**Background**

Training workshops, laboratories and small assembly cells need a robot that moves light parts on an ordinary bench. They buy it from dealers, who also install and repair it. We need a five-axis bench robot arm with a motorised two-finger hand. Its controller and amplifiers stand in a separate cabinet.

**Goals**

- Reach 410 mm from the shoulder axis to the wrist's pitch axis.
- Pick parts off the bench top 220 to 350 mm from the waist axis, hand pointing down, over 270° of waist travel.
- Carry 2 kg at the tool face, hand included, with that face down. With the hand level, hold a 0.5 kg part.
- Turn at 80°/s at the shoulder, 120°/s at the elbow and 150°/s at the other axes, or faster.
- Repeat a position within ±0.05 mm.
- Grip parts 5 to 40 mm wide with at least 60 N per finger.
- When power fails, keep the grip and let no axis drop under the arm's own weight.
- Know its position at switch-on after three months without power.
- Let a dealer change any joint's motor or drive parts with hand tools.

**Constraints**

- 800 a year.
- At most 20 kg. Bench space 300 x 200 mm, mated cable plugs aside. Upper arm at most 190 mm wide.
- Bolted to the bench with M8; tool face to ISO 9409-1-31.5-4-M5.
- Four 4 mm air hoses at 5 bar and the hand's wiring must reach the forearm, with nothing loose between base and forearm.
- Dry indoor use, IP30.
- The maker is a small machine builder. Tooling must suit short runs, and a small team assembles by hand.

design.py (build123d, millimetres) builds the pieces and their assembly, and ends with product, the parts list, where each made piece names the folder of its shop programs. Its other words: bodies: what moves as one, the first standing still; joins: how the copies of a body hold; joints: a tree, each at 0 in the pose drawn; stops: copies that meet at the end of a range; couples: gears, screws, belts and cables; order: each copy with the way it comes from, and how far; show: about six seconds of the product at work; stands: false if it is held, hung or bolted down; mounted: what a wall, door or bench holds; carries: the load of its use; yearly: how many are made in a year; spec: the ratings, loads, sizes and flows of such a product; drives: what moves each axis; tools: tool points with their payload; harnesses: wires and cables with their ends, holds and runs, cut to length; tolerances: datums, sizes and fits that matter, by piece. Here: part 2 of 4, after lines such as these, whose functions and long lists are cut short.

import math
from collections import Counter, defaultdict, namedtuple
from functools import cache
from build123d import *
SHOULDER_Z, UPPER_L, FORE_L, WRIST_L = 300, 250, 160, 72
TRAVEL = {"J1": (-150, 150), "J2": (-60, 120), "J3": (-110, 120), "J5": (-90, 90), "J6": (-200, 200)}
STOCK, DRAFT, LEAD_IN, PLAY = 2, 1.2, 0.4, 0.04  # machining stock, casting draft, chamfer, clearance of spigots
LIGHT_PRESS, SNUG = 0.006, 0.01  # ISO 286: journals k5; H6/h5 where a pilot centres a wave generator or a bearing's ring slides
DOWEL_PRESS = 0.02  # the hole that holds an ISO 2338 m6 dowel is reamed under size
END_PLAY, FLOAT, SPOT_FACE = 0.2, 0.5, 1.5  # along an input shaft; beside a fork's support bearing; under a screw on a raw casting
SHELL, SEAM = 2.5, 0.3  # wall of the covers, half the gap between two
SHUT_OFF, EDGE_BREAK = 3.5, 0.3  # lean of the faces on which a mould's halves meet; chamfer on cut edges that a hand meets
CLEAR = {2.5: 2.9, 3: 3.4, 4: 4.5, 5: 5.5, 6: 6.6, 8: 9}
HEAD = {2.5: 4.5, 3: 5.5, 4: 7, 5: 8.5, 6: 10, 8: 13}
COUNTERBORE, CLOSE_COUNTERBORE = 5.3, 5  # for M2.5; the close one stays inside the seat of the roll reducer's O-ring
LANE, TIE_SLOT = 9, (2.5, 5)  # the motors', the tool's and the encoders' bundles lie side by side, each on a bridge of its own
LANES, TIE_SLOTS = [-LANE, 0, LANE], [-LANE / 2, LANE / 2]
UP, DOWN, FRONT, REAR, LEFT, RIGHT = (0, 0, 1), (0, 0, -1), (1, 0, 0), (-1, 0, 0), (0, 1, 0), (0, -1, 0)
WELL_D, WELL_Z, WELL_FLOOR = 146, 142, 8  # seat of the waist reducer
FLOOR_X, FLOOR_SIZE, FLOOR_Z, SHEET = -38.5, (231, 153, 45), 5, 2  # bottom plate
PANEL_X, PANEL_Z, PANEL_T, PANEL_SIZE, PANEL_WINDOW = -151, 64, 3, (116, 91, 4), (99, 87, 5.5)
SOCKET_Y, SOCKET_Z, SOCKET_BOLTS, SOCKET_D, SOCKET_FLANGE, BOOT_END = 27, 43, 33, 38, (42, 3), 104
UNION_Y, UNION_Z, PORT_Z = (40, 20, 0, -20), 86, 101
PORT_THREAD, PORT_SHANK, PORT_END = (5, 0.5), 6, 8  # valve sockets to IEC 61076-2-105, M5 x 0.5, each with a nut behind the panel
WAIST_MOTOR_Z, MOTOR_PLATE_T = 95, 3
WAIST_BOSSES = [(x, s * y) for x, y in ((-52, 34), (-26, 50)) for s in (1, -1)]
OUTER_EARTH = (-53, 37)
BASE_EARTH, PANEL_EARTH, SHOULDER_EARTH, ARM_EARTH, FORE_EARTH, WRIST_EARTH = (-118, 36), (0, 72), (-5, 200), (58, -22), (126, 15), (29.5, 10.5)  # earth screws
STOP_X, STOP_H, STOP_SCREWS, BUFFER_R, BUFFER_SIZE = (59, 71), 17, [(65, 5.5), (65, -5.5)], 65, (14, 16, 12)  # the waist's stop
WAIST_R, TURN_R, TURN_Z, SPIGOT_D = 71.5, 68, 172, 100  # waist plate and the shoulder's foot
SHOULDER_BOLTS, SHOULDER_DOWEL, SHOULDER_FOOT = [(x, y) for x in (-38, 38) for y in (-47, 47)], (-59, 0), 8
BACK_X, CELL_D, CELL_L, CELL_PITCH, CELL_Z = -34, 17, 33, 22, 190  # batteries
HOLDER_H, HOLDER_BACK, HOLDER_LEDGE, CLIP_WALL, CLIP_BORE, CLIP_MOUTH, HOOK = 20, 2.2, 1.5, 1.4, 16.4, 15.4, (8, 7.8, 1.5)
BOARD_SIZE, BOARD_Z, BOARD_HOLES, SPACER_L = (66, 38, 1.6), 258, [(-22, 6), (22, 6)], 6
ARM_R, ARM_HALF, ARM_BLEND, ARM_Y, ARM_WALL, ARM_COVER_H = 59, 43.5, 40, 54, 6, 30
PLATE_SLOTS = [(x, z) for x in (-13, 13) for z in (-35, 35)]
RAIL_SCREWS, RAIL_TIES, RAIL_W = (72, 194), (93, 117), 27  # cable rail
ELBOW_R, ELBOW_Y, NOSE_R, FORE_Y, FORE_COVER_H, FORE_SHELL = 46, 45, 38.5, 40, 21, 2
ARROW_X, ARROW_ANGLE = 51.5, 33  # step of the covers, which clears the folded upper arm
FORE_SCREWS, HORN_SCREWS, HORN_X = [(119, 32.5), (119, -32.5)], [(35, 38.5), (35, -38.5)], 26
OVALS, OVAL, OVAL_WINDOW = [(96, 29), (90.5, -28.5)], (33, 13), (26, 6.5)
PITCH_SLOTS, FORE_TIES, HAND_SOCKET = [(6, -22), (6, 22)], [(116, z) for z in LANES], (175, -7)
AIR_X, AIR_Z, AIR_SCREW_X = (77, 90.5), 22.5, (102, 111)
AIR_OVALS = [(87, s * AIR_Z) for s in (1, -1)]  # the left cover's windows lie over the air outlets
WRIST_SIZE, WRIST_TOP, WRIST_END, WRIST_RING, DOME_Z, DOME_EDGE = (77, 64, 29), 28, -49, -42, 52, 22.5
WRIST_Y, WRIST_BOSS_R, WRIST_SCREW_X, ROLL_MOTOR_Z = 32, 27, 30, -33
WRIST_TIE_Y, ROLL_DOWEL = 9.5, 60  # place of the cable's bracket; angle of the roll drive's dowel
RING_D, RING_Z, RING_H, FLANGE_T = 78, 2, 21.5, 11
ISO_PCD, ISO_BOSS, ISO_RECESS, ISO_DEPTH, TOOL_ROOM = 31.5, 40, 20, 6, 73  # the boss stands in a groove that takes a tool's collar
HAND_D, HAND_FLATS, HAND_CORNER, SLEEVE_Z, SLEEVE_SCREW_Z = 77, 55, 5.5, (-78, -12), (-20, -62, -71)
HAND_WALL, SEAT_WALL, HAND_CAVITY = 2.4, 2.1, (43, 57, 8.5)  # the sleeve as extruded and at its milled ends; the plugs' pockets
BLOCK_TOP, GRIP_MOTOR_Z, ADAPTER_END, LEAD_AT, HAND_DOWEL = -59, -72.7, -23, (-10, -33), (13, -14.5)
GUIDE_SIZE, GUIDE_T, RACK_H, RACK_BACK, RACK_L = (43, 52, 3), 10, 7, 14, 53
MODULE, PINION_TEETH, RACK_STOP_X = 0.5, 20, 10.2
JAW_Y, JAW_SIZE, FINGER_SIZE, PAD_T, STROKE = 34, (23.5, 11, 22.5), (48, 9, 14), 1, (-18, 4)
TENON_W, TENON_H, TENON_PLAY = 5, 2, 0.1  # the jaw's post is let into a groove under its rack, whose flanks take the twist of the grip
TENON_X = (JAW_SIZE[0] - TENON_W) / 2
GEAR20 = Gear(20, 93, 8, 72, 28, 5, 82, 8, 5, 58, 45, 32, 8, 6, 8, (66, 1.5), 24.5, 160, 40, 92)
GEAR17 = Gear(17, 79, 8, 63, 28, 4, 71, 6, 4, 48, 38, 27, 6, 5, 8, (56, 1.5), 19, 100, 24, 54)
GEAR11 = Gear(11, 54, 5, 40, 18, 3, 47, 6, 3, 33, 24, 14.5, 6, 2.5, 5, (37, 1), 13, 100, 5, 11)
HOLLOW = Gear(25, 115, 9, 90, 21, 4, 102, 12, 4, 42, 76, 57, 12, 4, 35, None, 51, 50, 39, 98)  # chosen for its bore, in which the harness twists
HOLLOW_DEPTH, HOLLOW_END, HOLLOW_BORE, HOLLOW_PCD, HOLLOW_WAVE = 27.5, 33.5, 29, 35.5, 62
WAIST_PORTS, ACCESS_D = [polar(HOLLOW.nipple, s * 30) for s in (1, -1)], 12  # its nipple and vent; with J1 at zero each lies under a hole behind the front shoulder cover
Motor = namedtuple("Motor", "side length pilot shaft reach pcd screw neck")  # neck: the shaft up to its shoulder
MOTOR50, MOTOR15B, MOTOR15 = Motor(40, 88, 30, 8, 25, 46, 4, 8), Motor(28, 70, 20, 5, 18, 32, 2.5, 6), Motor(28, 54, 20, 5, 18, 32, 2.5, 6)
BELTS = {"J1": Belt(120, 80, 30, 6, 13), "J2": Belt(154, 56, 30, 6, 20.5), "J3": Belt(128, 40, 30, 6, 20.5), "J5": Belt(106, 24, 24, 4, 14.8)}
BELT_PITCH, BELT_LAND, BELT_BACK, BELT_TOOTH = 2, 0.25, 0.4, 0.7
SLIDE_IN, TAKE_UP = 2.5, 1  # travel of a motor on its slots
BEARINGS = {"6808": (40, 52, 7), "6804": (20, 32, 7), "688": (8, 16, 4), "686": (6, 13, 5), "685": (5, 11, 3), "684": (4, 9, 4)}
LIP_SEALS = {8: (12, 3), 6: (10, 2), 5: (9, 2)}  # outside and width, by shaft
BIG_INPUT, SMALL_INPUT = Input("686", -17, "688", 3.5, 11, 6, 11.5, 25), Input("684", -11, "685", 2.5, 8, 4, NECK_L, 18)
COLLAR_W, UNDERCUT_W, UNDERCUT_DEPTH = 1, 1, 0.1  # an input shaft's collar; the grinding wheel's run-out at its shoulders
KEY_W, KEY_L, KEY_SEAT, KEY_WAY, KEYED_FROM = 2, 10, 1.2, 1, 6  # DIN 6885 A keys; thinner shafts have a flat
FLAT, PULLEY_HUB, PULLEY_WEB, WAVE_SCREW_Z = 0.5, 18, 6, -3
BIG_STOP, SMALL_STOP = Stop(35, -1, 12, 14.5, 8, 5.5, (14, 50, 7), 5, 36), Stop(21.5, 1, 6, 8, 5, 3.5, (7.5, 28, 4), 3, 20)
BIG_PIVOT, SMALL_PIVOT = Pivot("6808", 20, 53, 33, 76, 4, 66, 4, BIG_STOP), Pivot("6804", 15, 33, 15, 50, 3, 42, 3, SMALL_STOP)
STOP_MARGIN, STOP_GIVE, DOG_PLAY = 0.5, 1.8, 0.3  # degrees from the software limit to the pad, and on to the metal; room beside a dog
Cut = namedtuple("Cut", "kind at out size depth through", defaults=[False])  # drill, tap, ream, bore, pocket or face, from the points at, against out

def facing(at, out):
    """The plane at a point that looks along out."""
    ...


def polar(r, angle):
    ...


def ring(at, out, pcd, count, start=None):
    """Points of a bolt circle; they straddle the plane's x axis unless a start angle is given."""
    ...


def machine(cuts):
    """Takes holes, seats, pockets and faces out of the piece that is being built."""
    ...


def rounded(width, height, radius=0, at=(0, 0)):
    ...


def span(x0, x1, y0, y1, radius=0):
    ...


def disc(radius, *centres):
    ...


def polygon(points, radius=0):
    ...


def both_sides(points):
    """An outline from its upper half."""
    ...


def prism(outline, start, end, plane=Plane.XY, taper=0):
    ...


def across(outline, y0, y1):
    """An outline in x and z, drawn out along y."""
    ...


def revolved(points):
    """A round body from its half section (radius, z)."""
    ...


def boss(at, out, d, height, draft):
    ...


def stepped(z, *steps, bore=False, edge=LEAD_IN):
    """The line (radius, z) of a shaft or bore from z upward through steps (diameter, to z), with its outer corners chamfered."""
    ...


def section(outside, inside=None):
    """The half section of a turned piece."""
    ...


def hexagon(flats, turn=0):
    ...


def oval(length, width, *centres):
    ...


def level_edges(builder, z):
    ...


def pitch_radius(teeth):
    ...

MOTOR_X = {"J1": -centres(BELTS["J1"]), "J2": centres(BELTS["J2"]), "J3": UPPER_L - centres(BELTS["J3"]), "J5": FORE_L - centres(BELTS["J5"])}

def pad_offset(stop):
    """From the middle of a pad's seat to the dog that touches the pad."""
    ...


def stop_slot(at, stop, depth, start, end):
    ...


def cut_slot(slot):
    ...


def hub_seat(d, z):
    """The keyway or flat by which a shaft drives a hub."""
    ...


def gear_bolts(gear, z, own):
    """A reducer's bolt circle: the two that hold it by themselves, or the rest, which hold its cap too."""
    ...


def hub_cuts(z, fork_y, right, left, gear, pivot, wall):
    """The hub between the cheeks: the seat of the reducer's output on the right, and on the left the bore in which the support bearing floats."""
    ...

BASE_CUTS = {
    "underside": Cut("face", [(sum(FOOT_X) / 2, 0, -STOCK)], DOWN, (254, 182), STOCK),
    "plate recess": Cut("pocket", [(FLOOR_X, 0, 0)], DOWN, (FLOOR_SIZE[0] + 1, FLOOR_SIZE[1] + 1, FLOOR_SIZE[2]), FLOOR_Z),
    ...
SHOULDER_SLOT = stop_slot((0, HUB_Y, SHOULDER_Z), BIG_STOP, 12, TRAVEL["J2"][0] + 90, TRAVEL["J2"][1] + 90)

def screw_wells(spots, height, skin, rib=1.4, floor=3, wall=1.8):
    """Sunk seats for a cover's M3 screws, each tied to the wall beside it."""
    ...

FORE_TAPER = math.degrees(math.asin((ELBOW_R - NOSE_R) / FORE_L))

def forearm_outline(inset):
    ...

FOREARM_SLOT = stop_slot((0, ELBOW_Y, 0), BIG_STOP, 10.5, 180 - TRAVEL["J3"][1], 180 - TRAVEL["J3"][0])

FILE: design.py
def bulge_outline(inset, nose):
    """The raised part of a forearm cover: an arrow toward the elbow, round at the wrist."""
    lean, fall = math.tan(math.radians(ARROW_ANGLE)), math.tan(math.radians(FORE_TAPER))
    tip, (x1, y1) = ARROW_X + inset * math.hypot(1, lean), polar(NOSE_R - inset + nose * fall, 90 - FORE_TAPER)
    end = FORE_L - nose
    y0 = (y1 + (end + x1 - tip) * fall) / (1 + lean * fall)
    with BuildSketch() as outline:
        with BuildLine():
            Polyline((end + x1, y1), (tip + lean * y0, y0), (tip, 0), (tip + lean * y0, -y0), (end + x1, -y1))
            ThreePointArc((end + x1, -y1), (end + math.hypot(x1, y1), 0), (end + x1, y1))
        make_face()
        fillet(outline.vertices().group_by(Axis.X)[1], 8 - inset)
        fillet(outline.vertices().sort_by(Axis.X)[0], 24 - inset)
    return outline.sketch


@cache
def forearm_cover_skin(inset):
    levels = [(0, 0.2, 0), (14 - inset / 2, 0.6, 0), (FORE_COVER_H - inset, 1.8, 11 - inset / 2)]
    with BuildPart() as skin:
        loft([Plane.XY.offset(z) * bulge_outline(inset + lean, nose) for z, lean, nose in levels], ruled=True)
        fillet(level_edges(skin, levels[2][0]), 3 - inset)
        fillet(level_edges(skin, levels[1][0]), 6 - inset)
    return skin.part


def forearm_cover(ovals):
    with BuildSketch() as apron:
        add(forearm_outline(0))
        add(span(HORN_X, 220, -60, 60), mode=Mode.INTERSECT)
        Circle(ELBOW_R, mode=Mode.SUBTRACT)
    with BuildPart() as cover:
        extrude(forearm_outline(-FORE_SHELL), amount=SHELL, dir=UP)
        add(forearm_cover_skin(0))
        fillet([e for face in cover.faces().filter_by(Axis.Z) for wire in face.inner_wires() for e in wire.edges() if e.center().Z > 1], FORE_SHELL / 2)
        add(prism(apron.sketch, 0, FORE_COVER_H + 1, taper=0.6), mode=Mode.INTERSECT)
        add(forearm_cover_skin(FORE_SHELL), mode=Mode.SUBTRACT)
        screw_wells(FORE_SCREWS, FORE_COVER_H, forearm_cover_skin(1), rib=5)
        machine([Cut("drill", [(x, y, SHELL) for x, y in HORN_SCREWS], UP, CLEAR[3], SHELL)])
        add(prism(oval(*OVAL, *ovals), FORE_COVER_H - 0.9, FORE_COVER_H + 1), mode=Mode.SUBTRACT)
        add(prism(oval(*OVAL_WINDOW, *ovals), FORE_COVER_H - FORE_SHELL - 0.1, FORE_COVER_H), mode=Mode.SUBTRACT)
    return cover.part


def make_right_forearm_cover():
    return forearm_cover(OVALS)


def make_left_forearm_cover():
    with BuildPart() as cover:
        add(forearm_cover(AIR_OVALS))
        mirror(about=Plane.XZ, mode=Mode.REPLACE)
        machine([Cut("drill", [(HAND_SOCKET[0], -HAND_SOCKET[1], FORE_COVER_H)], UP, 8.2, FORE_SHELL)])  # the hand's socket
    return cover.part


def make_oval_blank():
    length, width = OVAL_WINDOW
    with BuildPart() as blank:
        extrude(oval(OVAL[0] - 3, OVAL[1] - 3), amount=1.2, taper=3)
        loft([Plane.XY.offset(z) * oval(length + grow, width + grow) for z, grow in ((0, -0.1), (-1.15, -0.1), (-1.5, 0.8), (-2.8, -0.6))], ruled=True)
        add(prism(oval(length - 2.8, width - 2.8), -2.8, 0, taper=2), mode=Mode.SUBTRACT)
    return blank.part


# ================================================================ wrist
def wrist_ends(low, high):
    lean = 50 * math.tan(math.radians(DRAFT))
    return prism(polygon([(0, low), (50, low + lean), (50, high - lean), (0, high), (-50, high - lean), (-50, low + lean)]), -50, 50, Plane.YZ)


@cache
def wrist_form():
    with BuildPart() as collar:
        add(prism(disc(WRIST_SIZE[0] / 2 - 0.5), WRIST_END - 5, 0))
        add(wrist_ends(WRIST_END - 2.5, WRIST_RING), mode=Mode.INTERSECT)
    with BuildPart() as form:
        add(prism(rounded(*WRIST_SIZE), WRIST_END, WRIST_TOP + 5))
        add(wrist_ends(WRIST_RING - 2, WRIST_TOP + 2.5), mode=Mode.INTERSECT)
        add(collar.part)
        add([boss((0, 0, 0), way, 2 * WRIST_BOSS_R + 1, WRIST_Y + 1.5, DRAFT) for way in (LEFT, RIGHT)])
        add(boss((0, -WRIST_Y - 1.5, 0), LEFT, GEAR11.body - 1, 8, 5), mode=Mode.SUBTRACT)
    return form.part


@cache
def wrist_core():
    with BuildPart() as core:
        add(prism(span(-25, 25, -16.4, 22.5, 12), ROLL_MOTOR_Z + 10, WRIST_TOP + 25))
        add(prism(rounded(32, 32, 6), WRIST_END - 20, 0))
        add(prism(disc(GEAR11.flange / 2 - STOCK), WRIST_END - 20, ROLL_MOTOR_Z - STOCK))
        add(wrist_ends(WRIST_END - 18, WRIST_TOP + 18), mode=Mode.INTERSECT)
    return core.part


GREASE_X = 19.5  # the roll reducer's nipple, and its vent on the other side
WRIST_CUTS = {
    "end face": Cut("face", [(0, 0, WRIST_END - 2.5)], DOWN, (80, 80), 2.5),
    "top face": Cut("face", [(0, 0, WRIST_TOP + 2.5)], UP, (80, 70), 2.5),
    "right face": Cut("pocket", [(0, -WRIST_Y - 1.5, 0)], RIGHT, 58, 1.5),
    "left face": Cut("pocket", [(0, WRIST_Y + 1.5, 0)], LEFT, 58, 1.5),
    "gear room": Cut("pocket", [(0, -WRIST_Y, 0)], RIGHT, GEAR11.body + 3, WRIST_Y - 24),
    **hub_cuts(0, FORE_Y, 24, WRIST_Y, GEAR11, SMALL_PIVOT, 4),
    "roll gear seat": Cut("bore", [(0, 0, WRIST_END)], DOWN, GEAR11.flange, ROLL_MOTOR_Z - WRIST_END),
    "roll gear screws": Cut("tap", gear_bolts(GEAR11, ROLL_MOTOR_Z, False), DOWN, 3, 7),
    "screw reliefs": Cut("pocket", gear_bolts(GEAR11, ROLL_MOTOR_Z, True), DOWN, 4, 1.5),
    "dowel hole": Cut("ream", [(*polar(GEAR11.pcd / 2, ROLL_DOWEL), ROLL_MOTOR_Z)], DOWN, 3, 4),
    "nipple and vent": Cut("tap", [(s * GREASE_X, 0, ROLL_MOTOR_Z) for s in (1, -1)], DOWN, 3, 10, True),
    "bracket and earth screws": Cut("tap", [(-WRIST_SCREW_X, WRIST_TIE_Y, WRIST_TOP), (*WRIST_EARTH, WRIST_TOP)], UP, 3, 7),
    "cover screws": Cut("tap", [(s * WRIST_SCREW_X, 0, WRIST_TOP) for s in (1, -1)], UP, 3, 7)}
WRIST_SLOT = stop_slot((0, WRIST_Y, 0), SMALL_STOP, 7.5, 90 - TRAVEL["J5"][1], 90 - TRAVEL["J5"][0])


def make_wrist_housing():
    with BuildPart() as housing:
        add(wrist_form())
        add(wrist_core(), mode=Mode.SUBTRACT)
        machine(WRIST_CUTS.values())
        cut_slot(WRIST_SLOT)
    return housing.part


def dome(inset):
    width, depth, corner = WRIST_SIZE
    with BuildPart() as skin:
        extrude(rounded(width - 2 * inset, depth - 2 * inset, corner - inset), amount=DOME_Z - WRIST_TOP - inset, taper=1.5)
        fillet(skin.edges().group_by(Axis.Z)[-1], DOME_EDGE - inset)
    return skin.part


def make_wrist_cover():
    with BuildPart() as cover:
        add(dome(0))
        add(dome(FORE_SHELL), mode=Mode.SUBTRACT)
        screw_wells([(s * WRIST_SCREW_X, 0) for s in (1, -1)], DOME_Z - WRIST_TOP, dome(1), wall=1.4)
    return cover.part


# ================================================================ turned pieces
Turned = namedtuple("Turned", "outside inside cuts", defaults=[None, {}])
Seat = namedtuple("Seat", "d fit shoulder end out")


def turned(piece):
    with BuildPart() as body:
        revolve(section(piece.outside, piece.inside), Axis.Z)
        machine(piece.cuts.values())
    return body.part


OUTPUT_Z, INPUT_Z = WELL_Z + HOLLOW.length, WELL_Z - HOLLOW_END - WAIST_MOTOR_Z - BELTS["J1"].plane  # the input's end is measured from the middle of the belt
TUBE_D, TUBE_BORE, TUBE_SEAT, TUBE_COLLAR, TUBE_Z, MOUTH_SEAT, MOUTH_SIZE, BELL_R, PLASTIC_PRESS = 27.5, 24, 30, 40, (92, TURN_Z + 2), 6, (33, 11), 4, 0.09
Bracket = namedtuple("Bracket", "y end height width ties notch slots holes")  # the foot runs from y to end; the ties lie in the upright's notches and slots
BRACKET_T = 1.2
CABLE_BRACKET, WRIST_BRACKET = Bracket(12, 26, 64, 32, (38, 54), (4, TIE_SLOT[1]), TIE_SLOTS, [(-12, 21), (12, 21)]), Bracket(22.4, 33.6, 14, 8, (8.5,), (1.5, 3.5), [], [(0, WRIST_SCREW_X)])
OUTPUT_SCREWS = ring((0, 0, TURN_Z + 2), UP, HOLLOW.out_pcd, HOLLOW.out_bolts)
WAIST_PLATE = Turned(
    stepped(OUTPUT_Z - 2, (2 * WAIST_R, TURN_Z), (SPIGOT_D - PLAY, TURN_Z + 2)),
    stepped(OUTPUT_Z - 2, (HOLLOW.out, OUTPUT_Z), (HOLLOW.shaft + 2, OUTPUT_Z + 2), (TUBE_SEAT, TURN_Z), (TUBE_COLLAR + 0.4, TUBE_Z[1]), bore=True),
    {"output screws": Cut("drill", OUTPUT_SCREWS, UP, CLEAR[4], 11, True),
     "counterbores": Cut("pocket", OUTPUT_SCREWS, UP, 7.6, 4.5),
     "shoulder bolts": Cut("tap", [(x, y, TURN_Z) for x, y in SHOULDER_BOLTS], UP, 5, 11, True),
     "stop screws": Cut("drill", [(x, y, TURN_Z) for x, y in STOP_SCREWS], UP, CLEAR[5], 11, True),
     "stop screw seats": Cut("pocket", [(x, y, TURN_Z) for x, y in STOP_SCREWS], UP, 9, 5.3),
     "dowel hole": Cut("ream", [(*SHOULDER_DOWEL, TURN_Z)], UP, 5 - DOWEL_PRESS, 11, True),
     "greasing holes": Cut("pocket", [(x, y, TURN_Z + 2) for x, y in WAIST_PORTS], UP, ACCESS_D, 13.3, True),
     "bracket screws": Cut("tap", [(x, y, TURN_Z + 2) for x, y in CABLE_BRACKET.holes], UP, 3, 11, True)})
CABLE_TUBE = Turned(stepped(TUBE_Z[0], (TUBE_D, OUTPUT_Z + 2), (TUBE_SEAT + PLASTIC_PRESS, TURN_Z), (TUBE_COLLAR, TUBE_Z[1]), edge=0.3), stepped(TUBE_Z[0], (TUBE_BORE, TUBE_Z[1]), edge=0))
TUBE_MOUTH = Turned(stepped(0, MOUTH_SIZE, edge=0.3), [*stepped(0, (TUBE_D - PLASTIC_PRESS, MOUTH_SEAT), (TUBE_BORE, MOUTH_SIZE[1]), bore=True, edge=0.3)[:-2], (TUBE_BORE / 2, MOUTH_SIZE[1])])
WAIST_PULLEY = Turned(
    stepped(INPUT_Z - PULLEY_WEB, (2 * (pitch_radius(BELTS["J1"].driven) - BELT_LAND), INPUT_Z + 4.5), edge=0),
    stepped(INPUT_Z - PULLEY_WEB, (HOLLOW_BORE + 0.5, INPUT_Z), (HOLLOW.pilot, INPUT_Z + 4.5), bore=True, edge=0.3),
    {"screw holes": Cut("drill", ring((0, 0, INPUT_Z - PULLEY_WEB), DOWN, HOLLOW_PCD, 6), DOWN, CLEAR[3], PULLEY_WEB, True)})


def make_waist_plate():
    return turned(WAIST_PLATE)


def belled(piece):
    with BuildPart() as body:
        add(turned(piece))
        fillet(body.edges().group_by(Axis.Z)[-1].filter_by(GeomType.CIRCLE).sort_by(SortBy.RADIUS)[0], BELL_R)
    return body.part


def make_cable_tube():  # a smooth acetal liner that keeps the harness off the fast hollow shaft; the cable bracket holds its collar down
    return belled(CABLE_TUBE)


def make_tube_mouth():
    return belled(TUBE_MOUTH)


def pulley_teeth(teeth):
    """The section of a pulley for a round-tooth belt of 2 mm pitch."""
    r = pitch_radius(teeth) - BELT_LAND
    with BuildSketch() as outline:
        Circle(r)
        with PolarLocations(r, teeth):
            add(polygon(both_sides([(-BELT_TOOTH - 0.06, 0.36), (0.1, 0.74)])), mode=Mode.SUBTRACT)
    return outline.sketch


def make_waist_pulley():
    with BuildPart() as pulley:
        add(prism(pulley_teeth(BELTS["J1"].driven), WAIST_PULLEY.outside[0][1], WAIST_PULLEY.outside[-1][1]))
        revolve(section(WAIST_PULLEY.inside), Axis.Z, mode=Mode.SUBTRACT)
        machine(WAIST_PULLEY.cuts.values())
    return pulley.part


def input_cap(gear, shaft):
    """It holds the input's outer bearing, in the grease, and a lip seal. Two notches clock it on the reducer's own screws."""
    (_, outer, width), low, lip, notch = BEARINGS[shaft.outer], gear.thick - 1, shaft.cap - gear.thick, HEAD[gear.screw] + 5
    reach = 1 + (notch - HEAD[gear.screw] - 0.6) / gear.pcd
    return Turned(stepped(shaft.outer_z, (outer + 5, low), (gear.pilot - SNUG, gear.thick), (gear.flange, shaft.cap), edge=0.3),
                  stepped(shaft.outer_z, (outer + SNUG, shaft.outer_z + width + END_PLAY), (LIP_SEALS[gear.shaft][0], shaft.cap), bore=True, edge=0.3),
                  {"screw holes": Cut("drill", gear_bolts(gear, shaft.cap, False), UP, CLEAR[gear.screw], lip, True),
                   "notches": Cut("pocket", [(reach * x, reach * y, z) for x, y, z in gear_bolts(gear, shaft.cap, True)], UP, notch, lip + 0.2),
                   "nipple and vent": Cut("tap", [(0, s * gear.nipple, shaft.cap) for s in (1, -1)], UP, 3, shaft.cap - low, True)})


def input_shaft(gear, shaft):
    (small, _, width), d = BEARINGS[shaft.inner], gear.shaft
    return Turned(stepped(shaft.inner_z, (small, shaft.inner_z + width), (d, shaft.outer_z - COLLAR_W), (d * 1.25, shaft.outer_z), (d, shaft.seat_z), (shaft.seat, shaft.end), edge=0.3), None,
                  {"wave generator": hub_seat(d, WAVE_SCREW_Z), "pulley": hub_seat(shaft.seat, shaft.seat_z + (6 if shaft.seat >= KEYED_FROM else 2.4))})


def ground_seats(gear, shaft):
    """Where the inner bearing, the wave generator, and the outer bearing with the seal sit on an input shaft; each runs from its shoulder toward out."""
    (small, _, width), d = BEARINGS[shaft.inner], gear.shaft
    return [Seat(small, "js5", shaft.inner_z + width, shaft.inner_z, DOWN), Seat(d, "h6", shaft.outer_z - COLLAR_W, shaft.inner_z + width, DOWN), Seat(d, "js5", shaft.outer_z, shaft.seat_z, UP)]


def undercut_shaft(piece, seats):
    with BuildPart() as body:
        add(turned(piece))
        for seat in seats:
            add(prism(disc(seat.d) - disc(seat.d / 2 - UNDERCUT_DEPTH), 0, UNDERCUT_W, facing((0, 0, seat.shoulder), seat.out)), mode=Mode.SUBTRACT)
    return body.part


def trunnion(pivot):
    """Its bearing passes the spigot's seat with it, and a flat clocks it beside the stop dog."""
    (bore, _, width), top, flat = BEARINGS[pivot.bearing], (0, 0, pivot.thick), pivot.stop.radius - pivot.stop.plate[0] / 2 - 0.2
    return Turned(stepped(-pivot.depth, (bore + LIGHT_PRESS, width - pivot.depth), (bore + 3, -6.5), (pivot.spigot - SNUG, 0), (pivot.flange, pivot.thick)),
                  stepped(-pivot.depth, (pivot.bore, pivot.thick), bore=True, edge=1.2),
                  {"screw holes": Cut("drill", ring(top, UP, pivot.pcd, 4), UP, CLEAR[pivot.screw], pivot.thick, True),
                   "flat": Cut("pocket", [(flat + 7, 0, pivot.thick)], UP, (14, pivot.flange, 5.5), pivot.thick + 0.3)})


SHOULDER_CAP, ELBOW_CAP, PITCH_CAP = input_cap(GEAR20, BIG_INPUT), input_cap(GEAR17, BIG_INPUT), input_cap(GEAR11, SMALL_INPUT)
ARM_SHAFT, PITCH_SHAFT = input_shaft(GEAR20, BIG_INPUT), input_shaft(GEAR11, SMALL_INPUT)
ARM_SEATS, PITCH_SEATS = ground_seats(GEAR20, BIG_INPUT), ground_seats(GEAR11, SMALL_INPUT)
ARM_TRUNNION, WRIST_TRUNNION = trunnion(BIG_PIVOT), trunnion(SMALL_PIVOT)


def make_shoulder_cap():
    return turned(SHOULDER_CAP)


def make_elbow_cap():
    return turned(ELBOW_CAP)


def make_pitch_cap():
    return turned(PITCH_CAP)


def make_arm_input_shaft():
    return undercut_shaft(ARM_SHAFT, ARM_SEATS)


def make_pitch_input_shaft():
    return undercut_shaft(PITCH_SHAFT, PITCH_SEATS)


def make_arm_trunnion():
    return turned(ARM_TRUNNION)


def make_wrist_trunnion():
    return turned(WRIST_TRUNNION)


ROLL_PLATE_T, ROLL_PILOT_Z, ROLL_SEAL, GREASE_OUTLET_X = 5, 6, LIP_SEALS[MOTOR15.neck], 12
GREASE_MOUTHS = {side: (side[0] * 26.98, 0, ROLL_PLATE_T / 2) for side in (FRONT, REAR)}  # plugged cross holes take the grease under the O-ring
ROLL_PLATE = Turned(
    stepped(0, (GEAR11.flange - 0.2, ROLL_PLATE_T), (GEAR11.pilot - SNUG, ROLL_PILOT_Z), edge=0.3),
    stepped(0, (MOTOR15.pilot, 2.1), (ROLL_SEAL[0] - 2, ROLL_PILOT_Z - ROLL_SEAL[1]), (ROLL_SEAL[0], ROLL_PILOT_Z), bore=True, edge=0.3),
    {"gear screws": Cut("drill", gear_bolts(GEAR11, ROLL_PLATE_T, False), UP, CLEAR[3], ROLL_PLATE_T, True),
     "gear threads": Cut("tap", gear_bolts(GEAR11, ROLL_PLATE_T, True), UP, 3, ROLL_PLATE_T, True),
     "dowel hole": Cut("drill", ring((0, 0, ROLL_PLATE_T), UP, GEAR11.pcd, 1, -ROLL_DOWEL), UP, 3.1, ROLL_PLATE_T, True),
     "motor screws": Cut("drill", ring((0, 0, ROLL_PILOT_Z), UP, MOTOR15.pcd, 4), UP, CLEAR[2.5], ROLL_PILOT_Z, True),
     "counterbores": Cut("pocket", ring((0, 0, ROLL_PILOT_Z), UP, MOTOR15.pcd, 4), UP, CLOSE_COUNTERBORE, 3.7),
     "grease inlets": Cut("drill", [(s * GREASE_X, 0, 0) for s in (1, -1)], DOWN, 2, ROLL_PLATE_T / 2),
     "grease outlets": Cut("pocket", [(s * GREASE_OUTLET_X, 0, ROLL_PILOT_Z) for s in (1, -1)], UP, 3, 4.8),
     **{f"{name} {k}": cut for k, (side, at) in enumerate(GREASE_MOUTHS.items(), 1)
        for name, cut in (("grease way", Cut("drill", [at], side, 2.5, abs(at[0]) - GREASE_OUTLET_X)), ("plug", Cut("tap", [at], side, 3, 5.8)))}})
HEAD_ROOM = ISO_DEPTH + 3  # the output screws' heads lie behind the recess's depth
TOOL_FLANGE = Turned(
    stepped(0, (ISO_BOSS + 0.5, RING_Z), (RING_D, RING_H), edge=0.6),
    stepped(0, (ISO_RECESS, HEAD_ROOM), (8, FLANGE_T), (GEAR11.out, FLANGE_T + 1.2), (RING_D - 3.5, RING_H), bore=True, edge=0.3),
    {"tool threads": Cut("tap", ring((0, 0, 0), DOWN, ISO_PCD, 4), DOWN, 5, FLANGE_T + 1.2, True),
     "dowel hole": Cut("ream", ring((0, 0, 0), DOWN, ISO_PCD, 1, 0), DOWN, 5, FLANGE_T + 1.2, True),
     "output screws": Cut("drill", ring((0, 0, HEAD_ROOM), DOWN, GEAR11.out_pcd, GEAR11.out_bolts), DOWN, CLEAR[2.5], FLANGE_T - HEAD_ROOM, True)})
TOOL_GROOVE = (ISO_BOSS - PLAY / 2, TOOL_ROOM, ISO_DEPTH)  # inside, outside, depth; it finishes the boss to h8


def make_roll_motor_plate():
    return turned(ROLL_PLATE)


def make_tool_flange():
    inside, outside, depth = TOOL_GROOVE
    with BuildPart() as flange:
        add(turned(TOOL_FLANGE))
        extrude(disc(outside / 2) - disc(inside / 2), amount=depth, mode=Mode.SUBTRACT)
    return flange.part


# ================================================================ sheet pieces
Sheet = namedtuple("Sheet", "thick outline openings taps", defaults=[{}])


def sheet(piece):
    with BuildPart() as plate:
        with BuildSketch():
            add(piece.outline)
            add(piece.openings, mode=Mode.SUBTRACT)
        extrude(amount=piece.thick)
        machine(piece.taps.values())
    return plate.part


def motor_plate(motor, thick, outline, slots, screw, away, taps={}):
    """away: the sense of x in which the motor moves to tighten its belt."""
    bolts, slots = [p[:2] for p in ring((0, 0, 0), UP, motor.pcd, 4)], [(x + away * (SLIDE_IN - TAKE_UP) / 2, y) for x, y in slots]
    return Sheet(thick, outline, [disc(motor.pilot / 2 + 0.15), disc(CLEAR[motor.screw] / 2, *bolts), oval(CLEAR[screw] + SLIDE_IN + TAKE_UP, CLEAR[screw], *slots)], taps)


BASE_TIES = [(-78, y) for y in (-46, -34, 36)]
SOCKET_SCREWS = [(s * SOCKET_Y + a * SOCKET_BOLTS / 2, SOCKET_Z + b * SOCKET_BOLTS / 2) for s in (1, -1) for a in (1, -1) for b in (1, -1)]
WAIST_MOTOR_PLATE = motor_plate(MOTOR50, MOTOR_PLATE_T, polygon(both_sides([(-24, 26), (-24, 52), (30, 58), (45, 58)]), 5), [(x - MOTOR_X["J1"], y) for x, y in WAIST_BOSSES], 4, -1,
                                {"tie mounts": Cut("tap", [(x - MOTOR_X["J1"], y, MOTOR_PLATE_T) for x, y in BASE_TIES], UP, 3, MOTOR_PLATE_T, True)})
ARM_MOTOR_PLATE = motor_plate(MOTOR50, MOTOR_PLATE_T, rounded(44, 80.5, 4), PLATE_SLOTS, 4, 1)
PITCH_MOTOR_PLATE = motor_plate(MOTOR15B, SHEET, polygon(both_sides([(-15, 12), (-5.3, 27), (16, 27)]), 2), PITCH_SLOTS, 3, -1)

BOTTOM_PLATE = Sheet(SHEET, rounded(*FLOOR_SIZE, (FLOOR_X, 0)), [disc(CLEAR[3] / 2, *[p[:2] for p in BASE_CUTS["plate screws"].at])])
CONNECTOR_PANEL = Sheet(PANEL_T, rounded(*PANEL_SIZE, (0, PANEL_Z)),
                        [disc(SOCKET_D / 2 + 0.3, (SOCKET_Y, SOCKET_Z), (-SOCKET_Y, SOCKET_Z)), disc(4.15, *[(-y, UNION_Z) for y in UNION_Y]), disc(CLEAR[3] / 2, *[p[1:] for p in BASE_CUTS["panel screws"].at]),
                         disc(CLEAR[4] / 2, (-OUTER_EARTH[0], OUTER_EARTH[1])), disc(PORT_THREAD[0] / 2 + 0.15, *[(-y, PORT_Z) for y in UNION_Y])],
                        {"screws": Cut("tap", [(*p, PANEL_T) for p in [*SOCKET_SCREWS, PANEL_EARTH]], UP, 3, PANEL_T, True)})
AIR_PLATE = Sheet(SHEET, oval(45, 13, (AIR_X[0] + 16, 0)), [disc(4.15, *[(x, 0) for x in AIR_X]), disc(CLEAR[3] / 2, *[(x, 0) for x in AIR_SCREW_X])])
CABLE_RAIL = Sheet(SHEET, span(RAIL_SCREWS[0] - 6, RAIL_SCREWS[1] + 6, -RAIL_W / 2, RAIL_W / 2, 4),
                   [disc(CLEAR[3] / 2, *[(x, 0) for x in RAIL_SCREWS]), *[rounded(TIE_SLOT[1], 4, 1, (x, s * RAIL_W / 2)) for x in RAIL_TIES for s in (1, -1)],
                    *[rounded(*TIE_SLOT[::-1], 1, (x, y)) for x in RAIL_TIES for y in TIE_SLOTS]])


def make_waist_motor_plate():
    return sheet(WAIST_MOTOR_PLATE)


def make_arm_motor_plate():
    return sheet(ARM_MOTOR_PLATE)


def make_pitch_motor_plate():
    return sheet(PITCH_MOTOR_PLATE)


def make_bottom_plate():
    return sheet(BOTTOM_PLATE)


def make_connector_panel():
    return sheet(CONNECTOR_PANEL)


def make_air_plate():
    return sheet(AIR_PLATE)


def make_cable_rail():
    return sheet(CABLE_RAIL)


def bent(b):
    t, y = BRACKET_T, b.y
    with BuildPart() as bracket:
        with BuildSketch(Plane.YZ) as side:
            add(polygon([(y, 0), (b.end, 0), (b.end, t), (y + t, t), (y + t, b.height), (y, b.height)]))
            fillet(side.vertices().sort_by_distance((y + t, t, 0))[0], t)
            fillet(side.vertices().sort_by_distance((y, 0, 0))[0], 2 * t)
        extrude(amount=b.width / 2, both=True)
        with Locations(*[(s * b.width / 2, y, z) for s in (1, -1) for z in b.ties]):
            Box(2 * b.notch[0], 4 * t, b.notch[1], mode=Mode.SUBTRACT)
        for x in b.slots:
            add([across(rounded(*TIE_SLOT, 1, (x, z)), y, y + t) for z in b.ties], mode=Mode.SUBTRACT)
        machine([Cut("drill", [(*p, t) for p in b.holes], UP, CLEAR[3], t)])
    return bracket.part


def make_cable_bracket():
    return bent(CABLE_BRACKET)


def make_wrist_bracket():
    return bent(WRIST_BRACKET)


# ================================================================ milled pieces
Block = namedtuple("Block", "low high cuts")


def milled(piece):
    with BuildPart() as body:
        add(prism(span(piece.low[0], piece.high[0], piece.low[1], piece.high[1]), piece.low[2], piece.high[2]))
        machine(piece.cuts.values())
    return body.part


# ================================================================ hard stops
# One block stands in the base with a buffer on each flank, the other hangs under the waist plate; their flanks are parallel when they meet.
FLANK = (180 - TRAVEL["J1"][1] - STOP_MARGIN) / 2
STOP_CORNERS = both_sides([(x, x * math.tan(math.radians(FLANK)) - BUFFER_SIZE[2] / 2 / math.cos(math.radians(FLANK))) for x in STOP_X])
STOP_BLOCK = Block((STOP_X[0], STOP_CORNERS[2][1], 0), (*STOP_CORNERS[1], STOP_H), {"threads": Cut("tap", [(*p, STOP_H) for p in STOP_SCREWS], UP, 5, STOP_H, True)})
Pad = namedtuple("Pad", "outline thick")  # cut from rubber sheet


def stop_dog(slot, fork_y):
    """A bar that is screwed to the fork's cheek, with a pin that goes through a reamed hole into the hub's slot."""
    (width, length, thick), stop = slot.stop.plate, slot.stop
    return Block((-width / 2, -length / 2, -thick), (width / 2, length / 2, fork_y - slot.at[1] + slot.depth - 0.5),
                 {"screw holes": Cut("drill", ring((0, 0, 0), UP, stop.pitch, 2), UP, CLEAR[stop.screw], thick, True)})


def dog(piece, stop):
    with BuildPart() as body:
        add(milled(piece))
        extrude(disc(stop.plate[1]) - disc((stop.pin - PLAY) / 2), amount=piece.high[2], mode=Mode.SUBTRACT)
        chamfer(body.edges().group_by(Axis.Z)[-1], 0.3)
    return body.part


def stop_pad(stop):
    with BuildSketch() as outline:
        Circle(stop.pad / 2 - 0.03)
        add(disc(stop.pin / 2, (pad_offset(stop), 0)), mode=Mode.SUBTRACT)
        add(span(pad_offset(stop) / 2, stop.pad, -stop.pad, stop.pad), mode=Mode.SUBTRACT)
    return Pad(outline.sketch, stop.pad_h)


def die_cut(pad):
    with BuildPart() as body:
        extrude(pad.outline, amount=pad.thick, dir=UP)
    return body.part


SHOULDER_DOG, ELBOW_DOG, PITCH_DOG = stop_dog(SHOULDER_SLOT, ARM_Y), stop_dog(FOREARM_SLOT, ARM_Y), stop_dog(WRIST_SLOT, FORE_Y)
WAIST_BUFFER, ARM_PAD, WRIST_PAD = Pad(rounded(*BUFFER_SIZE[:2], 2), BUFFER_SIZE[2]), stop_pad(BIG_STOP), stop_pad(SMALL_STOP)  # 90 Shore A


def make_stop_block():
    with BuildPart() as block:
        extrude(polygon(STOP_CORNERS), amount=STOP_H)
        machine(STOP_BLOCK.cuts.values())
    return block.part


def make_shoulder_dog():
    return dog(SHOULDER_DOG, BIG_STOP)


def make_elbow_dog():
    return dog(ELBOW_DOG, BIG_STOP)


def make_pitch_dog():
    return dog(PITCH_DOG, SMALL_STOP)


def make_waist_buffer():
    return die_cut(WAIST_BUFFER)


def make_arm_stop_pad():
    return die_cut(ARM_PAD)


def make_wrist_stop_pad():
    return die_cut(WRIST_PAD)


# ================================================================ batteries
CELL_XS, CELL_Y = [CELL_PITCH * k for k in range(-2, 3)], HOLDER_BACK + CELL_D / 2
HOOK_Z, CLIP_DRAFT = HOLDER_LEDGE + CELL_L + 0.6, 0.65


def hook_post(x, back, top):
    """Its flanks and front lean in, as the mould's halves meet there."""
    with BuildPart() as post:
        add(prism(rounded(HOOK[0], 2 * HOOK[1], 0, (x, 0)), 0, top, taper=SHUT_OFF))
        add(prism(span(x - HOOK[0], x + HOOK[0], back, CELL_Y), 0, top, taper=CLIP_DRAFT), mode=Mode.INTERSECT)
    return post.part


def under_hook(x):
    """The room under the hook that keeps a cell from rising; the mould reaches it through the ledge."""
    return hook_post(x, HOLDER_BACK - 0.1, HOOK_Z)


def battery_holder_form():
    with BuildPart() as holder:
        add(prism(span(CELL_XS[0] - 4.5, CELL_XS[-1] + 4.5, 0, HOLDER_BACK - 0.6), 0, HOLDER_H, taper=CLIP_DRAFT))
        for x in CELL_XS:
            middle = HOLDER_BACK + CLIP_BORE / 2
            add(prism(span(x - 5.4, x + 5.4, 1, middle), 0, HOLDER_H, taper=CLIP_DRAFT))
            add(boss((x, middle, 0), UP, CLIP_BORE + 2 * CLIP_WALL, HOLDER_H, CLIP_DRAFT))
            add(boss((x, middle, 0), UP, CLIP_BORE, HOLDER_H, -CLIP_DRAFT), mode=Mode.SUBTRACT)
            mouth = [(x + s * w / 2, CELL_Y + y) for s in (1, -1) for w, y in ((CLIP_MOUTH, 0), (CLIP_MOUTH, 3.2), (CLIP_MOUTH + 1, 3.8), (CELL_PITCH - 1, 3.8), (CELL_PITCH - 1, 12))[::s]]
            add(prism(polygon(mouth), HOLDER_H, 0, taper=CLIP_DRAFT), mode=Mode.SUBTRACT)
            add(prism(span(x - 5.8, x + 5.8, 3, CELL_Y, 1), 0, HOLDER_LEDGE, taper=1))
            add(hook_post(x, 0, HOOK_Z + HOOK[2]))
            add(under_hook(x), mode=Mode.SUBTRACT)
    return holder.part


def make_battery_holder():
    with BuildPart() as holder:
        add(battery_holder_form())
        with Locations(*[facing((x, HOLDER_BACK + 0.1, HOLDER_H / 2), LEFT) for x in (-CELL_PITCH, CELL_PITCH)]):
            add(revolved([(0, -4), (CLEAR[3] / 2, -4), (CLEAR[3] / 2, -1.8), (4.7, 1.2), (0, 1.2)]), mode=Mode.SUBTRACT)
    return holder.part


def make_battery_board():
    with BuildPart() as board:
        extrude(rounded(*BOARD_SIZE[:2]), amount=BOARD_SIZE[2])
        machine([Cut("drill", [(*p, BOARD_SIZE[2]) for p in BOARD_HOLES], UP, 3.2, BOARD_SIZE[2])])
    return board.part


# ================================================================ hand
PLUG_INSET, BLOCK_RELIEF = SEAT_WALL + PLAY / 2, 0.1  # the motor block seats on its round ends; its flats stand back
PLUG_D, PLUG_FLATS = HAND_D - 2 * PLUG_INSET, HAND_FLATS - 2 * PLUG_INSET
PINION_R, GUIDE_RIM_X = MODULE * PINION_TEETH / 2, 17.8
GUIDE_SCREWS, GUIDE_DOWELS = [(s * GUIDE_RIM_X, y) for s in (-1, 1) for y in (-20, 20)], [(s * GUIDE_RIM_X, s * 12) for s in (-1, 1)]  # the dowels set the racks' distance from the pinion
RACK_Z, RACK_SCREWS, FINGER_SCREW_X = SLEEVE_Z[0] - RACK_H, [(TENON_X, -2.7), (TENON_X, 2.7)], (-6, 6)
JAW_TOP = SLEEVE_Z[0] - GUIDE_T - 0.5
FINGER_Z, SPARE_Z = JAW_TOP - JAW_SIZE[2] + FINGER_SIZE[2] / 2, JAW_TOP - 5  # the jaw's upper threads take other fingers
SLEEVE_SEAT, PLUG_STOCK = HAND_D / 2 - 0.7, 0.6
ADAPTER_SCREWS, BLOCK_SCREWS = [(x, SLEEVE_SCREW_Z[0]) for x in (-5, 5)], [*[(x, SLEEVE_SCREW_Z[1]) for x in (-5, 5)], (0, SLEEVE_SCREW_Z[2])]
SIDES = {"left": LEFT, "right": RIGHT}


def sleeve_outline(inset, relief=0):
    with BuildSketch() as outline:
        Circle(HAND_D / 2 - inset)
        Rectangle(HAND_FLATS - 2 * (inset + relief), HAND_D + 2, mode=Mode.INTERSECT)
        fillet([v for v in outline.vertices() if abs(v.Y) > 1], HAND_CORNER - inset)
    return outline.sketch


def plug_threads(screws):
    return {f"{name} threads": Cut("tap", [(x, side[1] * PLUG_D / 2, z) for x, z in screws], side, 2.5, 5.5) for name, side in SIDES.items()}


def sleeve_plug(piece, low, high, relief=0):
    """A turned piece, milled between two heights to a close fit in the hand's sleeve."""
    with BuildPart() as plug:
        add(turned(piece))
        add(prism(disc(HAND_D) - sleeve_outline(PLUG_INSET, relief), low, high), mode=Mode.SUBTRACT)
    return plug.part


HAND_ADAPTER = Turned(
    stepped(ADAPTER_END, (PLUG_D + PLUG_STOCK, SLEEVE_Z[1]), (HAND_D, RING_Z - 0.3), (ISO_BOSS + 6, ISO_DEPTH - 1), edge=0.8), stepped(ADAPTER_END, (41, -5), (ISO_RECESS, 0), (ISO_BOSS + PLAY, ISO_DEPTH - 1), bore=True),  # F7 on the flange's boss
    {"flange screws": Cut("drill", ring((0, 0, -5), DOWN, ISO_PCD, 4), DOWN, CLEAR[5], 5, True), "dowel hole": Cut("ream", ring((0, 0, -5), DOWN, ISO_PCD, 1, 0), DOWN, 5 - DOWEL_PRESS, 5, True),
     "cavity": Cut("pocket", [(0, 0, ADAPTER_END)], DOWN, HAND_CAVITY, -5 - ADAPTER_END),
     "sleeve's dowel": Cut("ream", [(-PLUG_FLATS / 2, *HAND_DOWEL)], REAR, 3 - DOWEL_PRESS, (PLUG_FLATS - HAND_CAVITY[0]) / 2, True),
     "rear thread": Cut("tap", [(-PLUG_FLATS / 2, 0, SLEEVE_SCREW_Z[0])], REAR, 3, (PLUG_FLATS - HAND_CAVITY[0]) / 2, True), **plug_threads(ADAPTER_SCREWS)})
ADAPTER_GROOVE = (ISO_BOSS + 6, HAND_D - 5, 4.2)  # inside, outside, depth; it saves weight
GRIP_MOTOR, GRIP_BRAKE = Motor(22, 58.7, 12, 4, 12, 17, 2.5, 4), (16, 11)
GRIP_SCREWS = [p[:2] for p in ring((0, 0, 0), UP, GRIP_MOTOR.pcd, 4)]
HAND_BLOCK = Turned(
    stepped(SLEEVE_Z[0], (PLUG_D + PLUG_STOCK, BLOCK_TOP), edge=0.8), stepped(SLEEVE_Z[0], (7, GRIP_MOTOR_Z - 2.1), (GRIP_MOTOR.pilot, GRIP_MOTOR_Z), (41, BLOCK_TOP), bore=True),
    {"motor screws": Cut("drill", [(*p, SLEEVE_Z[0]) for p in GRIP_SCREWS], DOWN, CLEAR[2.5], GRIP_MOTOR_Z - SLEEVE_Z[0], True), "counterbores": Cut("pocket", [(*p, SLEEVE_Z[0]) for p in GRIP_SCREWS], DOWN, COUNTERBORE, 2.6),
     "guide screws": Cut("tap", [(*p, SLEEVE_Z[0]) for p in GUIDE_SCREWS], DOWN, 3, GRIP_MOTOR_Z - SLEEVE_Z[0], True),
     "dowel holes": Cut("ream", [(*p, SLEEVE_Z[0]) for p in GUIDE_DOWELS], DOWN, 3 - DOWEL_PRESS, GRIP_MOTOR_Z - SLEEVE_Z[0], True),
     "cavity": Cut("pocket", [(0, 0, BLOCK_TOP)], UP, HAND_CAVITY, BLOCK_TOP - GRIP_MOTOR_Z), **plug_threads(BLOCK_SCREWS)})


def make_hand_adapter():
    inside, outside, depth = ADAPTER_GROOVE
    with BuildPart() as adapter:
        add(sleeve_plug(HAND_ADAPTER, ADAPTER_END, SLEEVE_Z[1]))
        add(prism(disc(outside / 2) - disc(inside / 2), RING_Z - depth, RING_Z), mode=Mode.SUBTRACT)
    return adapter.part


def make_hand_motor_block():
    return sleeve_plug(HAND_BLOCK, SLEEVE_Z[0], BLOCK_TOP, BLOCK_RELIEF)


SLEEVE_SEATS = [(SLEEVE_Z[0], BLOCK_TOP + 0.5), (ADAPTER_END - 0.5, SLEEVE_Z[1])]
SLEEVE_CUTS = {"socket hole": Cut("drill", [(HAND_FLATS / 2, *LEAD_AT)], FRONT, 8.2, HAND_WALL, True),
               "rear screw hole": Cut("drill", [(-HAND_FLATS / 2, 0, SLEEVE_SCREW_Z[0])], REAR, CLEAR[3], HAND_WALL, True),
               "dowel slot": Cut("pocket", [(-HAND_FLATS / 2, HAND_DOWEL[0], SLEEVE_Z[1])], REAR, (3 + PLAY, 9, (3 + PLAY) / 2), HAND_WALL + 0.3, True),
               **{f"{side} {name}": Cut(kind, [(x, out[1] * y, z) for x, z in ADAPTER_SCREWS + BLOCK_SCREWS], out, d, depth, kind == "drill") for side, out in SIDES.items()
                  for name, kind, y, d, depth in (("spot faces", "pocket", HAND_D / 2, 5.2, HAND_D / 2 - SLEEVE_SEAT), ("screw holes", "drill", SLEEVE_SEAT, CLEAR[2.5], HAND_WALL))}}


def make_hand_sleeve():
    with BuildPart() as sleeve:
        add(prism(sleeve_outline(0), *SLEEVE_Z))
        chamfer([e for z in SLEEVE_Z for e in level_edges(sleeve, z)], EDGE_BREAK)
        add(prism(sleeve_outline(HAND_WALL), *SLEEVE_Z), mode=Mode.SUBTRACT)
        add([prism(sleeve_outline(SEAT_WALL), *seat) for seat in SLEEVE_SEATS], mode=Mode.SUBTRACT)
        chamfer([e for end in (0, -1) for e in sleeve.faces().sort_by(Axis.Z)[end].inner_wires()[0].edges()], LEAD_IN)
        machine(SLEEVE_CUTS.values())
    return sleeve.part


FINGER_PAD = Pad(rounded(FINGER_SIZE[0] - 1, FINGER_SIZE[2] - 1, 1), PAD_T)  # 70 Shore A
RACK_TIP, RACK_START = PINION_R - MODULE, -6.5
GUIDE = Block((-GUIDE_SIZE[0] / 2, -GUIDE_SIZE[1] / 2, -GUIDE_T), (GUIDE_SIZE[0] / 2, GUIDE_SIZE[1] / 2, 0), {
    "rack ways": Cut("pocket", [(s * (RACK_TIP + RACK_BACK) / 2, 0, 0) for s in (1, -1)], UP, (RACK_BACK - RACK_TIP + 0.08, 66, 3.2), RACK_H + 0.03),
    "pinion room": Cut("pocket", [(0, 0, 0)], UP, 2 * PINION_R + 3, RACK_H + 0.03),
    "jaw slots": Cut("pocket", [(s * TENON_X, -s * 19.5, -RACK_H) for s in (1, -1)], UP, (TENON_W + 1, 25, 2.7), GUIDE_T - RACK_H, True),
    "stop screws": Cut("tap", [(s * RACK_STOP_X, 0, -RACK_H) for s in (1, -1)], UP, 3, GUIDE_T - RACK_H, True),
    "dowel holes": Cut("ream", [(*p, 0) for p in GUIDE_DOWELS], UP, 3 + PLAY / 2, GUIDE_T, True),
    "screw holes": Cut("drill", [(*p, 0) for p in GUIDE_SCREWS], UP, CLEAR[3], GUIDE_T, True)})
RACK = Block((RACK_TIP, RACK_START, 0), (RACK_BACK, RACK_START + RACK_L, RACK_H - 0.05), {
    "stop slot": Cut("pocket", [(RACK_STOP_X, JAW_Y + sum(STROKE) / 2, RACK_H - 0.05)], UP, (3.5, STROKE[1] - STROKE[0] + 3.1, 1.7), RACK_H + 0.3, True),
    "screw holes": Cut("drill", [(*p, RACK_H - 0.05) for p in RACK_SCREWS], UP, CLEAR[2.5], RACK_H, True),
    "head recess": Cut("pocket", [(TENON_X, 0, RACK_H - 0.05)], UP, (COUNTERBORE, math.dist(*RACK_SCREWS) + COUNTERBORE, COUNTERBORE / 2), 2.7),
    "groove": Cut("pocket", [(TENON_X, -1, 0)], DOWN, (TENON_W + TENON_PLAY, 18, 2.2), TENON_H)})
JAW = Block((-JAW_SIZE[0] / 2, -JAW_SIZE[1] / 2, JAW_TOP - JAW_SIZE[2]), (JAW_SIZE[0] / 2, JAW_SIZE[1] / 2, RACK_Z + TENON_H), {
    "step beside the post": Cut("pocket", [(-TENON_W, 0, RACK_Z + TENON_H)], UP, (JAW_SIZE[0], 24, 5.2), RACK_Z + TENON_H - JAW_TOP),
    "rack screws": Cut("tap", [(*p, RACK_Z + TENON_H) for p in RACK_SCREWS], UP, 2.5, 6.5),
    "spare threads": Cut("tap", [(x, -JAW_SIZE[1] / 2, SPARE_Z) for x in FINGER_SCREW_X], RIGHT, 3, JAW_SIZE[1], True),
    "finger screws": Cut("drill", [(x, -JAW_SIZE[1] / 2, FINGER_Z) for x in FINGER_SCREW_X], RIGHT, CLEAR[3], JAW_SIZE[1], True),
    "counterbores": Cut("pocket", [(x, -JAW_SIZE[1] / 2, FINGER_Z) for x in FINGER_SCREW_X], RIGHT, 6, 3.2)})
FINGER = Block((JAW_SIZE[0] / 2 - FINGER_SIZE[0], -FINGER_SIZE[2] / 2, -FINGER_SIZE[1] / 2), (JAW_SIZE[0] / 2, FINGER_SIZE[2] / 2, FINGER_SIZE[1] / 2), {
    "threads": Cut("tap", [(x, 0, FINGER_SIZE[1] / 2) for x in FINGER_SCREW_X], UP, 3, FINGER_SIZE[1], True)})
RACK_GAPS, BACKLASH, PINION_W, PINION_BORE = [JAW_Y + k * math.pi * MODULE for k in range(-14, 9)], 0.04, 6.4, GRIP_MOTOR.shaft + PLAY


def make_rack_guide():
    return milled(GUIDE)


def make_jaw():
    return milled(JAW)


def make_finger():
    return milled(FINGER)


def make_finger_pad():
    return die_cut(FINGER_PAD)


def make_rack():
    half = lambda x: (math.pi * MODULE / 2 + BACKLASH) / 2 - (x - PINION_R) * math.tan(math.radians(20))
    with BuildPart() as rack:
        add(milled(RACK))
        with BuildSketch():
            with Locations(*[(0, y) for y in RACK_GAPS]):
                add(polygon(both_sides([(x, half(x)) for x in (RACK_TIP - 0.1, PINION_R + 1.25 * MODULE)])))
        extrude(amount=RACK_H, mode=Mode.SUBTRACT)
    return rack.part


def make_pinion():
    base, root, tip = PINION_R * math.cos(math.radians(20)), PINION_R - 1.25 * MODULE, PINION_R + MODULE
    involute = lambda r: math.degrees(math.tan(math.acos(base / r)) - math.acos(base / r))
    half = lambda r: 90 / PINION_TEETH - math.degrees(BACKLASH / 2 / PINION_R) + involute(PINION_R) - involute(r)
    with BuildPart() as pinion:
        with BuildSketch():
            with BuildLine():
                for a in [360 * k / PINION_TEETH for k in range(PINION_TEETH)]:
                    for s in (-1, 1):
                        Line(polar(root, a + s * half(base)), polar(base, a + s * half(base)))
                        ThreePointArc(*[polar(r, a + s * half(r)) for r in (base, PINION_R, tip)])
                    Line(polar(tip, a - half(tip)), polar(tip, a + half(tip)))
                    Line(polar(root, a + half(base)), polar(root, a + 360 / PINION_TEETH - half(base)))
            make_face()
            add(disc(PINION_BORE / 2) & span(-PINION_R, PINION_BORE / 2 - FLAT, -PINION_R, PINION_R), mode=Mode.SUBTRACT)
        extrude(amount=PINION_W)
    return pinion.part


# ================================================================ bought parts
def make_screw(kind, d, length):
    """ISO 4762 cap, ISO 7380 button, ISO 10642 countersunk or ISO 4026 set screw."""
    r, key = d / 2, {2.5: 2, 3: 2.5, 4: 3, 5: 4, 6: 5}[d]
    head, top, key = {"ISO4762": ([(r, 0), (HEAD[d] / 2, 0), (HEAD[d] / 2, 0.9 * d), (HEAD[d] / 2 - 0.1 * d, d)], d, key),
                      "ISO7380": ([(r, 0), (0.95 * d, 0), (0.95 * d, 0.08 * d), (0.75 * d, 0.35 * d), (0.42 * d, 0.55 * d)], 0.55 * d, 0.8 * key),
                      "ISO10642": ([(r, -0.62 * d), (1.12 * d, 0)], 0, 0.8 * key), "ISO4026": ([(r, 0)], 0, 0.6 * key)}[kind]
    with BuildPart() as screw:
        add(revolved([(0, -length), (0.38 * d, -length), (r, 0.12 * d - length), *head, (0, top)]))
        add(prism(hexagon(key), top - 0.4 * d, top), mode=Mode.SUBTRACT)
    return screw.part


def make_round(d, height, bore=0, edge=0):
    return turned(Turned(stepped(0, (d, height), edge=edge), bore and stepped(0, (bore, height), bore=True, edge=0)))


def make_nut(d, flats, height):
    with BuildPart() as nut:
        extrude(hexagon(flats, 30), amount=height)
        revolve(section(stepped(0, (1.17 * flats, height), edge=0.08 * flats)), Axis.Z, mode=Mode.INTERSECT)
        Hole(d / 2)
    return nut.part


def make_fitting(flats, height, outside, inside=None):
    """A round body with a hexagon that seats on z = 0: nipples, unions, spacers, panel sockets."""
    with BuildPart() as fitting:
        extrude(hexagon(flats, 30), amount=height)
        revolve(section(stepped(*outside, edge=0.3)), Axis.Z)
        if inside:
            revolve(section(stepped(*inside, edge=0)), Axis.Z, mode=Mode.SUBTRACT)
    return fitting.part


def make_bearing_ring(name, inner, balls):
    bore, outer, width = BEARINGS[name]
    race = bore + 0.32 * (outer - bore)
    with BuildPart() as bearing_ring:
        add(make_round(race, width, bore) if inner else make_round(outer, width, race + 0.2, 0.3))
        if balls:  # the row is drawn as one ring
            with Locations((0, 0, width / 2)):
                Torus((bore + outer) / 4, 0.125 * (outer - bore) + (0 if inner else 0.05), mode=Mode.ADD if inner else Mode.SUBTRACT)
    return bearing_ring.part


def make_o_ring(bore, cord):
    with BuildPart() as seal:
        Torus((bore + cord) / 2, cord / 2)
    return seal.part


def gear_sizes(gear):
    """Radius of the flexible cup, the input shaft's parts, and the top, middle and roller of the crossed roller bearing."""
    shaft = BIG_INPUT if gear.size > 11 else SMALL_INPUT
    top = shaft.inner_z + BEARINGS[shaft.inner][2]
    return round(gear.size * 1.27, 1), shaft, top, (top + gear.step - gear.length) / 2, gear.length / 8


def output_threads(gear, z, out):
    return Cut("tap", ring((0, 0, z), out, gear.out_pcd, gear.out_bolts), out, gear.out_screw, gear.out_screw + 3, True)


def make_circular_spline(gear):
    cup, _, top, _, _ = gear_sizes(gear)
    bore, cord = gear.seal
    with BuildPart() as spline:
        revolve(section(stepped(top, (gear.body - PLAY, 0), (gear.flange - PLAY, gear.thick)), stepped(top, (2 * cup + 3, -1), (2 * cup + 0.2, gear.thick - 1.3), (gear.pilot, gear.thick), bore=True, edge=0)), Axis.Z)
        add(Pos(0, 0, gear.thick - 0.8 * cord) * make_round(bore + 2.6 * cord, cord, bore - 0.1), mode=Mode.SUBTRACT)
        machine([Cut("drill", ring((0, 0, gear.thick), UP, gear.pcd, gear.bolts), UP, CLEAR[gear.screw], gear.thick)])
    return spline.part


def make_output_bearing(gear):
    _, _, top, mid, roller = gear_sizes(gear)
    r, low = gear.out / 2 + 0.05, gear.step - gear.length
    return turned(Turned(stepped(low, (gear.body - 0.5, top)), [(r, low), (r, mid - roller), (r + roller, mid), (r, mid + roller), (r, top)]))


def make_output_flange(gear):
    _, shaft, top, mid, roller = gear_sizes(gear)
    r, seat = gear.out / 2 - PLAY / 2, BEARINGS[shaft.inner][1]
    return turned(Turned([(r - LEAD_IN, -gear.length), (r, LEAD_IN - gear.length), (r, mid - roller), (r + roller, mid), (r, mid + roller), (r, top)], None,
                         {"threads": output_threads(gear, -gear.length, DOWN), "seat": Cut("bore", [(0, 0, top)], UP, seat + SNUG, top - shaft.inner_z), "relief": Cut("pocket", [(0, 0, shaft.inner_z)], UP, seat - 2, 0.6)}))


def make_flexspline(gear):
    cup, shaft, top, _, _ = gear_sizes(gear)
    hole, end = BEARINGS[shaft.inner][1] / 2 + 0.5, gear.thick - 1.6
    return revolved([(hole, top), (0.6 * cup, top), (0.6 * cup, top + 0.5), (cup - 1, top + 0.5), (cup - 0.2, top + 1.3), (cup - 0.2, -1), (cup, -1), (cup, end), (cup - 0.7, end), (cup - 0.7, top + 1.5), (cup - 1.2, top + 1), (hole, top + 1)])


def make_key():
    return prism(oval(KEY_L, KEY_W), 0, KEY_W)


def hub_threads(bore, hub, z):
    """Two set screws at a right angle; the first bears on the key or flat."""
    return [Cut("tap", [(out[0] * hub / 2, out[1] * hub / 2, z)], out, 3 if bore >= KEYED_FROM else 2.5, (hub - bore) / 2 + FLAT, True) for out in (FRONT, LEFT)]


def hub_bore(bore, hub, z):
    add(prism(disc((bore + SNUG) / 2), -20, 20), mode=Mode.SUBTRACT)
    if bore >= KEYED_FROM:
        add(prism(rounded(bore / 2 + KEY_WAY, KEY_W + SNUG, 0, (bore / 4 + KEY_WAY / 2, 0)), -20, 20), mode=Mode.SUBTRACT)
    machine(hub_threads(bore, hub, z))


def wave_hub(gear):
    return gear.shaft, gear.shaft + 10, WAVE_SCREW_Z


def make_wave_generator(gear):
    (cup, shaft, *_), top = gear_sizes(gear), gear.thick - 2
    with BuildPart() as plug:
        revolve(section(stepped(-8 if gear.shaft >= KEYED_FROM else -5.5, (wave_hub(gear)[1], -0.5), (2 * cup - 1.5, top), edge=0.3)), Axis.Z)
        add(prism(disc(BEARINGS[shaft.outer][1] / 2 + 3.5), shaft.outer_z - 1, top), mode=Mode.SUBTRACT)
        add(Pos(0, 0, top - 2) * make_round(1.76 * cup, 2, 1.52 * cup), mode=Mode.SUBTRACT)
        add(prism(disc(0.07 * cup, *[polar(0.82 * cup, a) for a in range(0, 360, 20)]), top - 2, top - 0.5))
        hub_bore(*wave_hub(gear))
    return plug.part


HOLLOW_NIPPLE = Cut("tap", [(x, y, HOLLOW.thick) for x, y in WAIST_PORTS], UP, 3, 5, True)  # nipple and vent; the unit's ways from them to the gear are not drawn
HOLLOW_INPUT = Cut("tap", ring((0, 0, -HOLLOW_END), DOWN, HOLLOW_PCD, 6), DOWN, 3, 5.5, True)


def make_hollow_housing():
    g, top = HOLLOW, HOLLOW.length - HOLLOW.step
    return turned(Turned(stepped(-HOLLOW_DEPTH, (g.body - PLAY, 0), (g.flange, g.thick), (g.body, top), edge=0.8),
                         [(g.shaft / 2 + 0.05, -HOLLOW_DEPTH), (g.shaft / 2 + 0.05, -18), (HOLLOW_WAVE / 2, -18), (HOLLOW_WAVE / 2, -14), (g.shaft / 2 + 0.05, -14), (g.shaft / 2 + 0.05, 2), *[(g.out / 2 + 0.05 + r, z) for r, z in ((0, 2), (0, 5), (3.5, 8.5), (0, 12), (0, top))]],
                         {"screw holes": Cut("drill", ring((0, 0, g.thick), UP, g.pcd, g.bolts), UP, CLEAR[g.screw], g.thick), "nipple": HOLLOW_NIPPLE}))
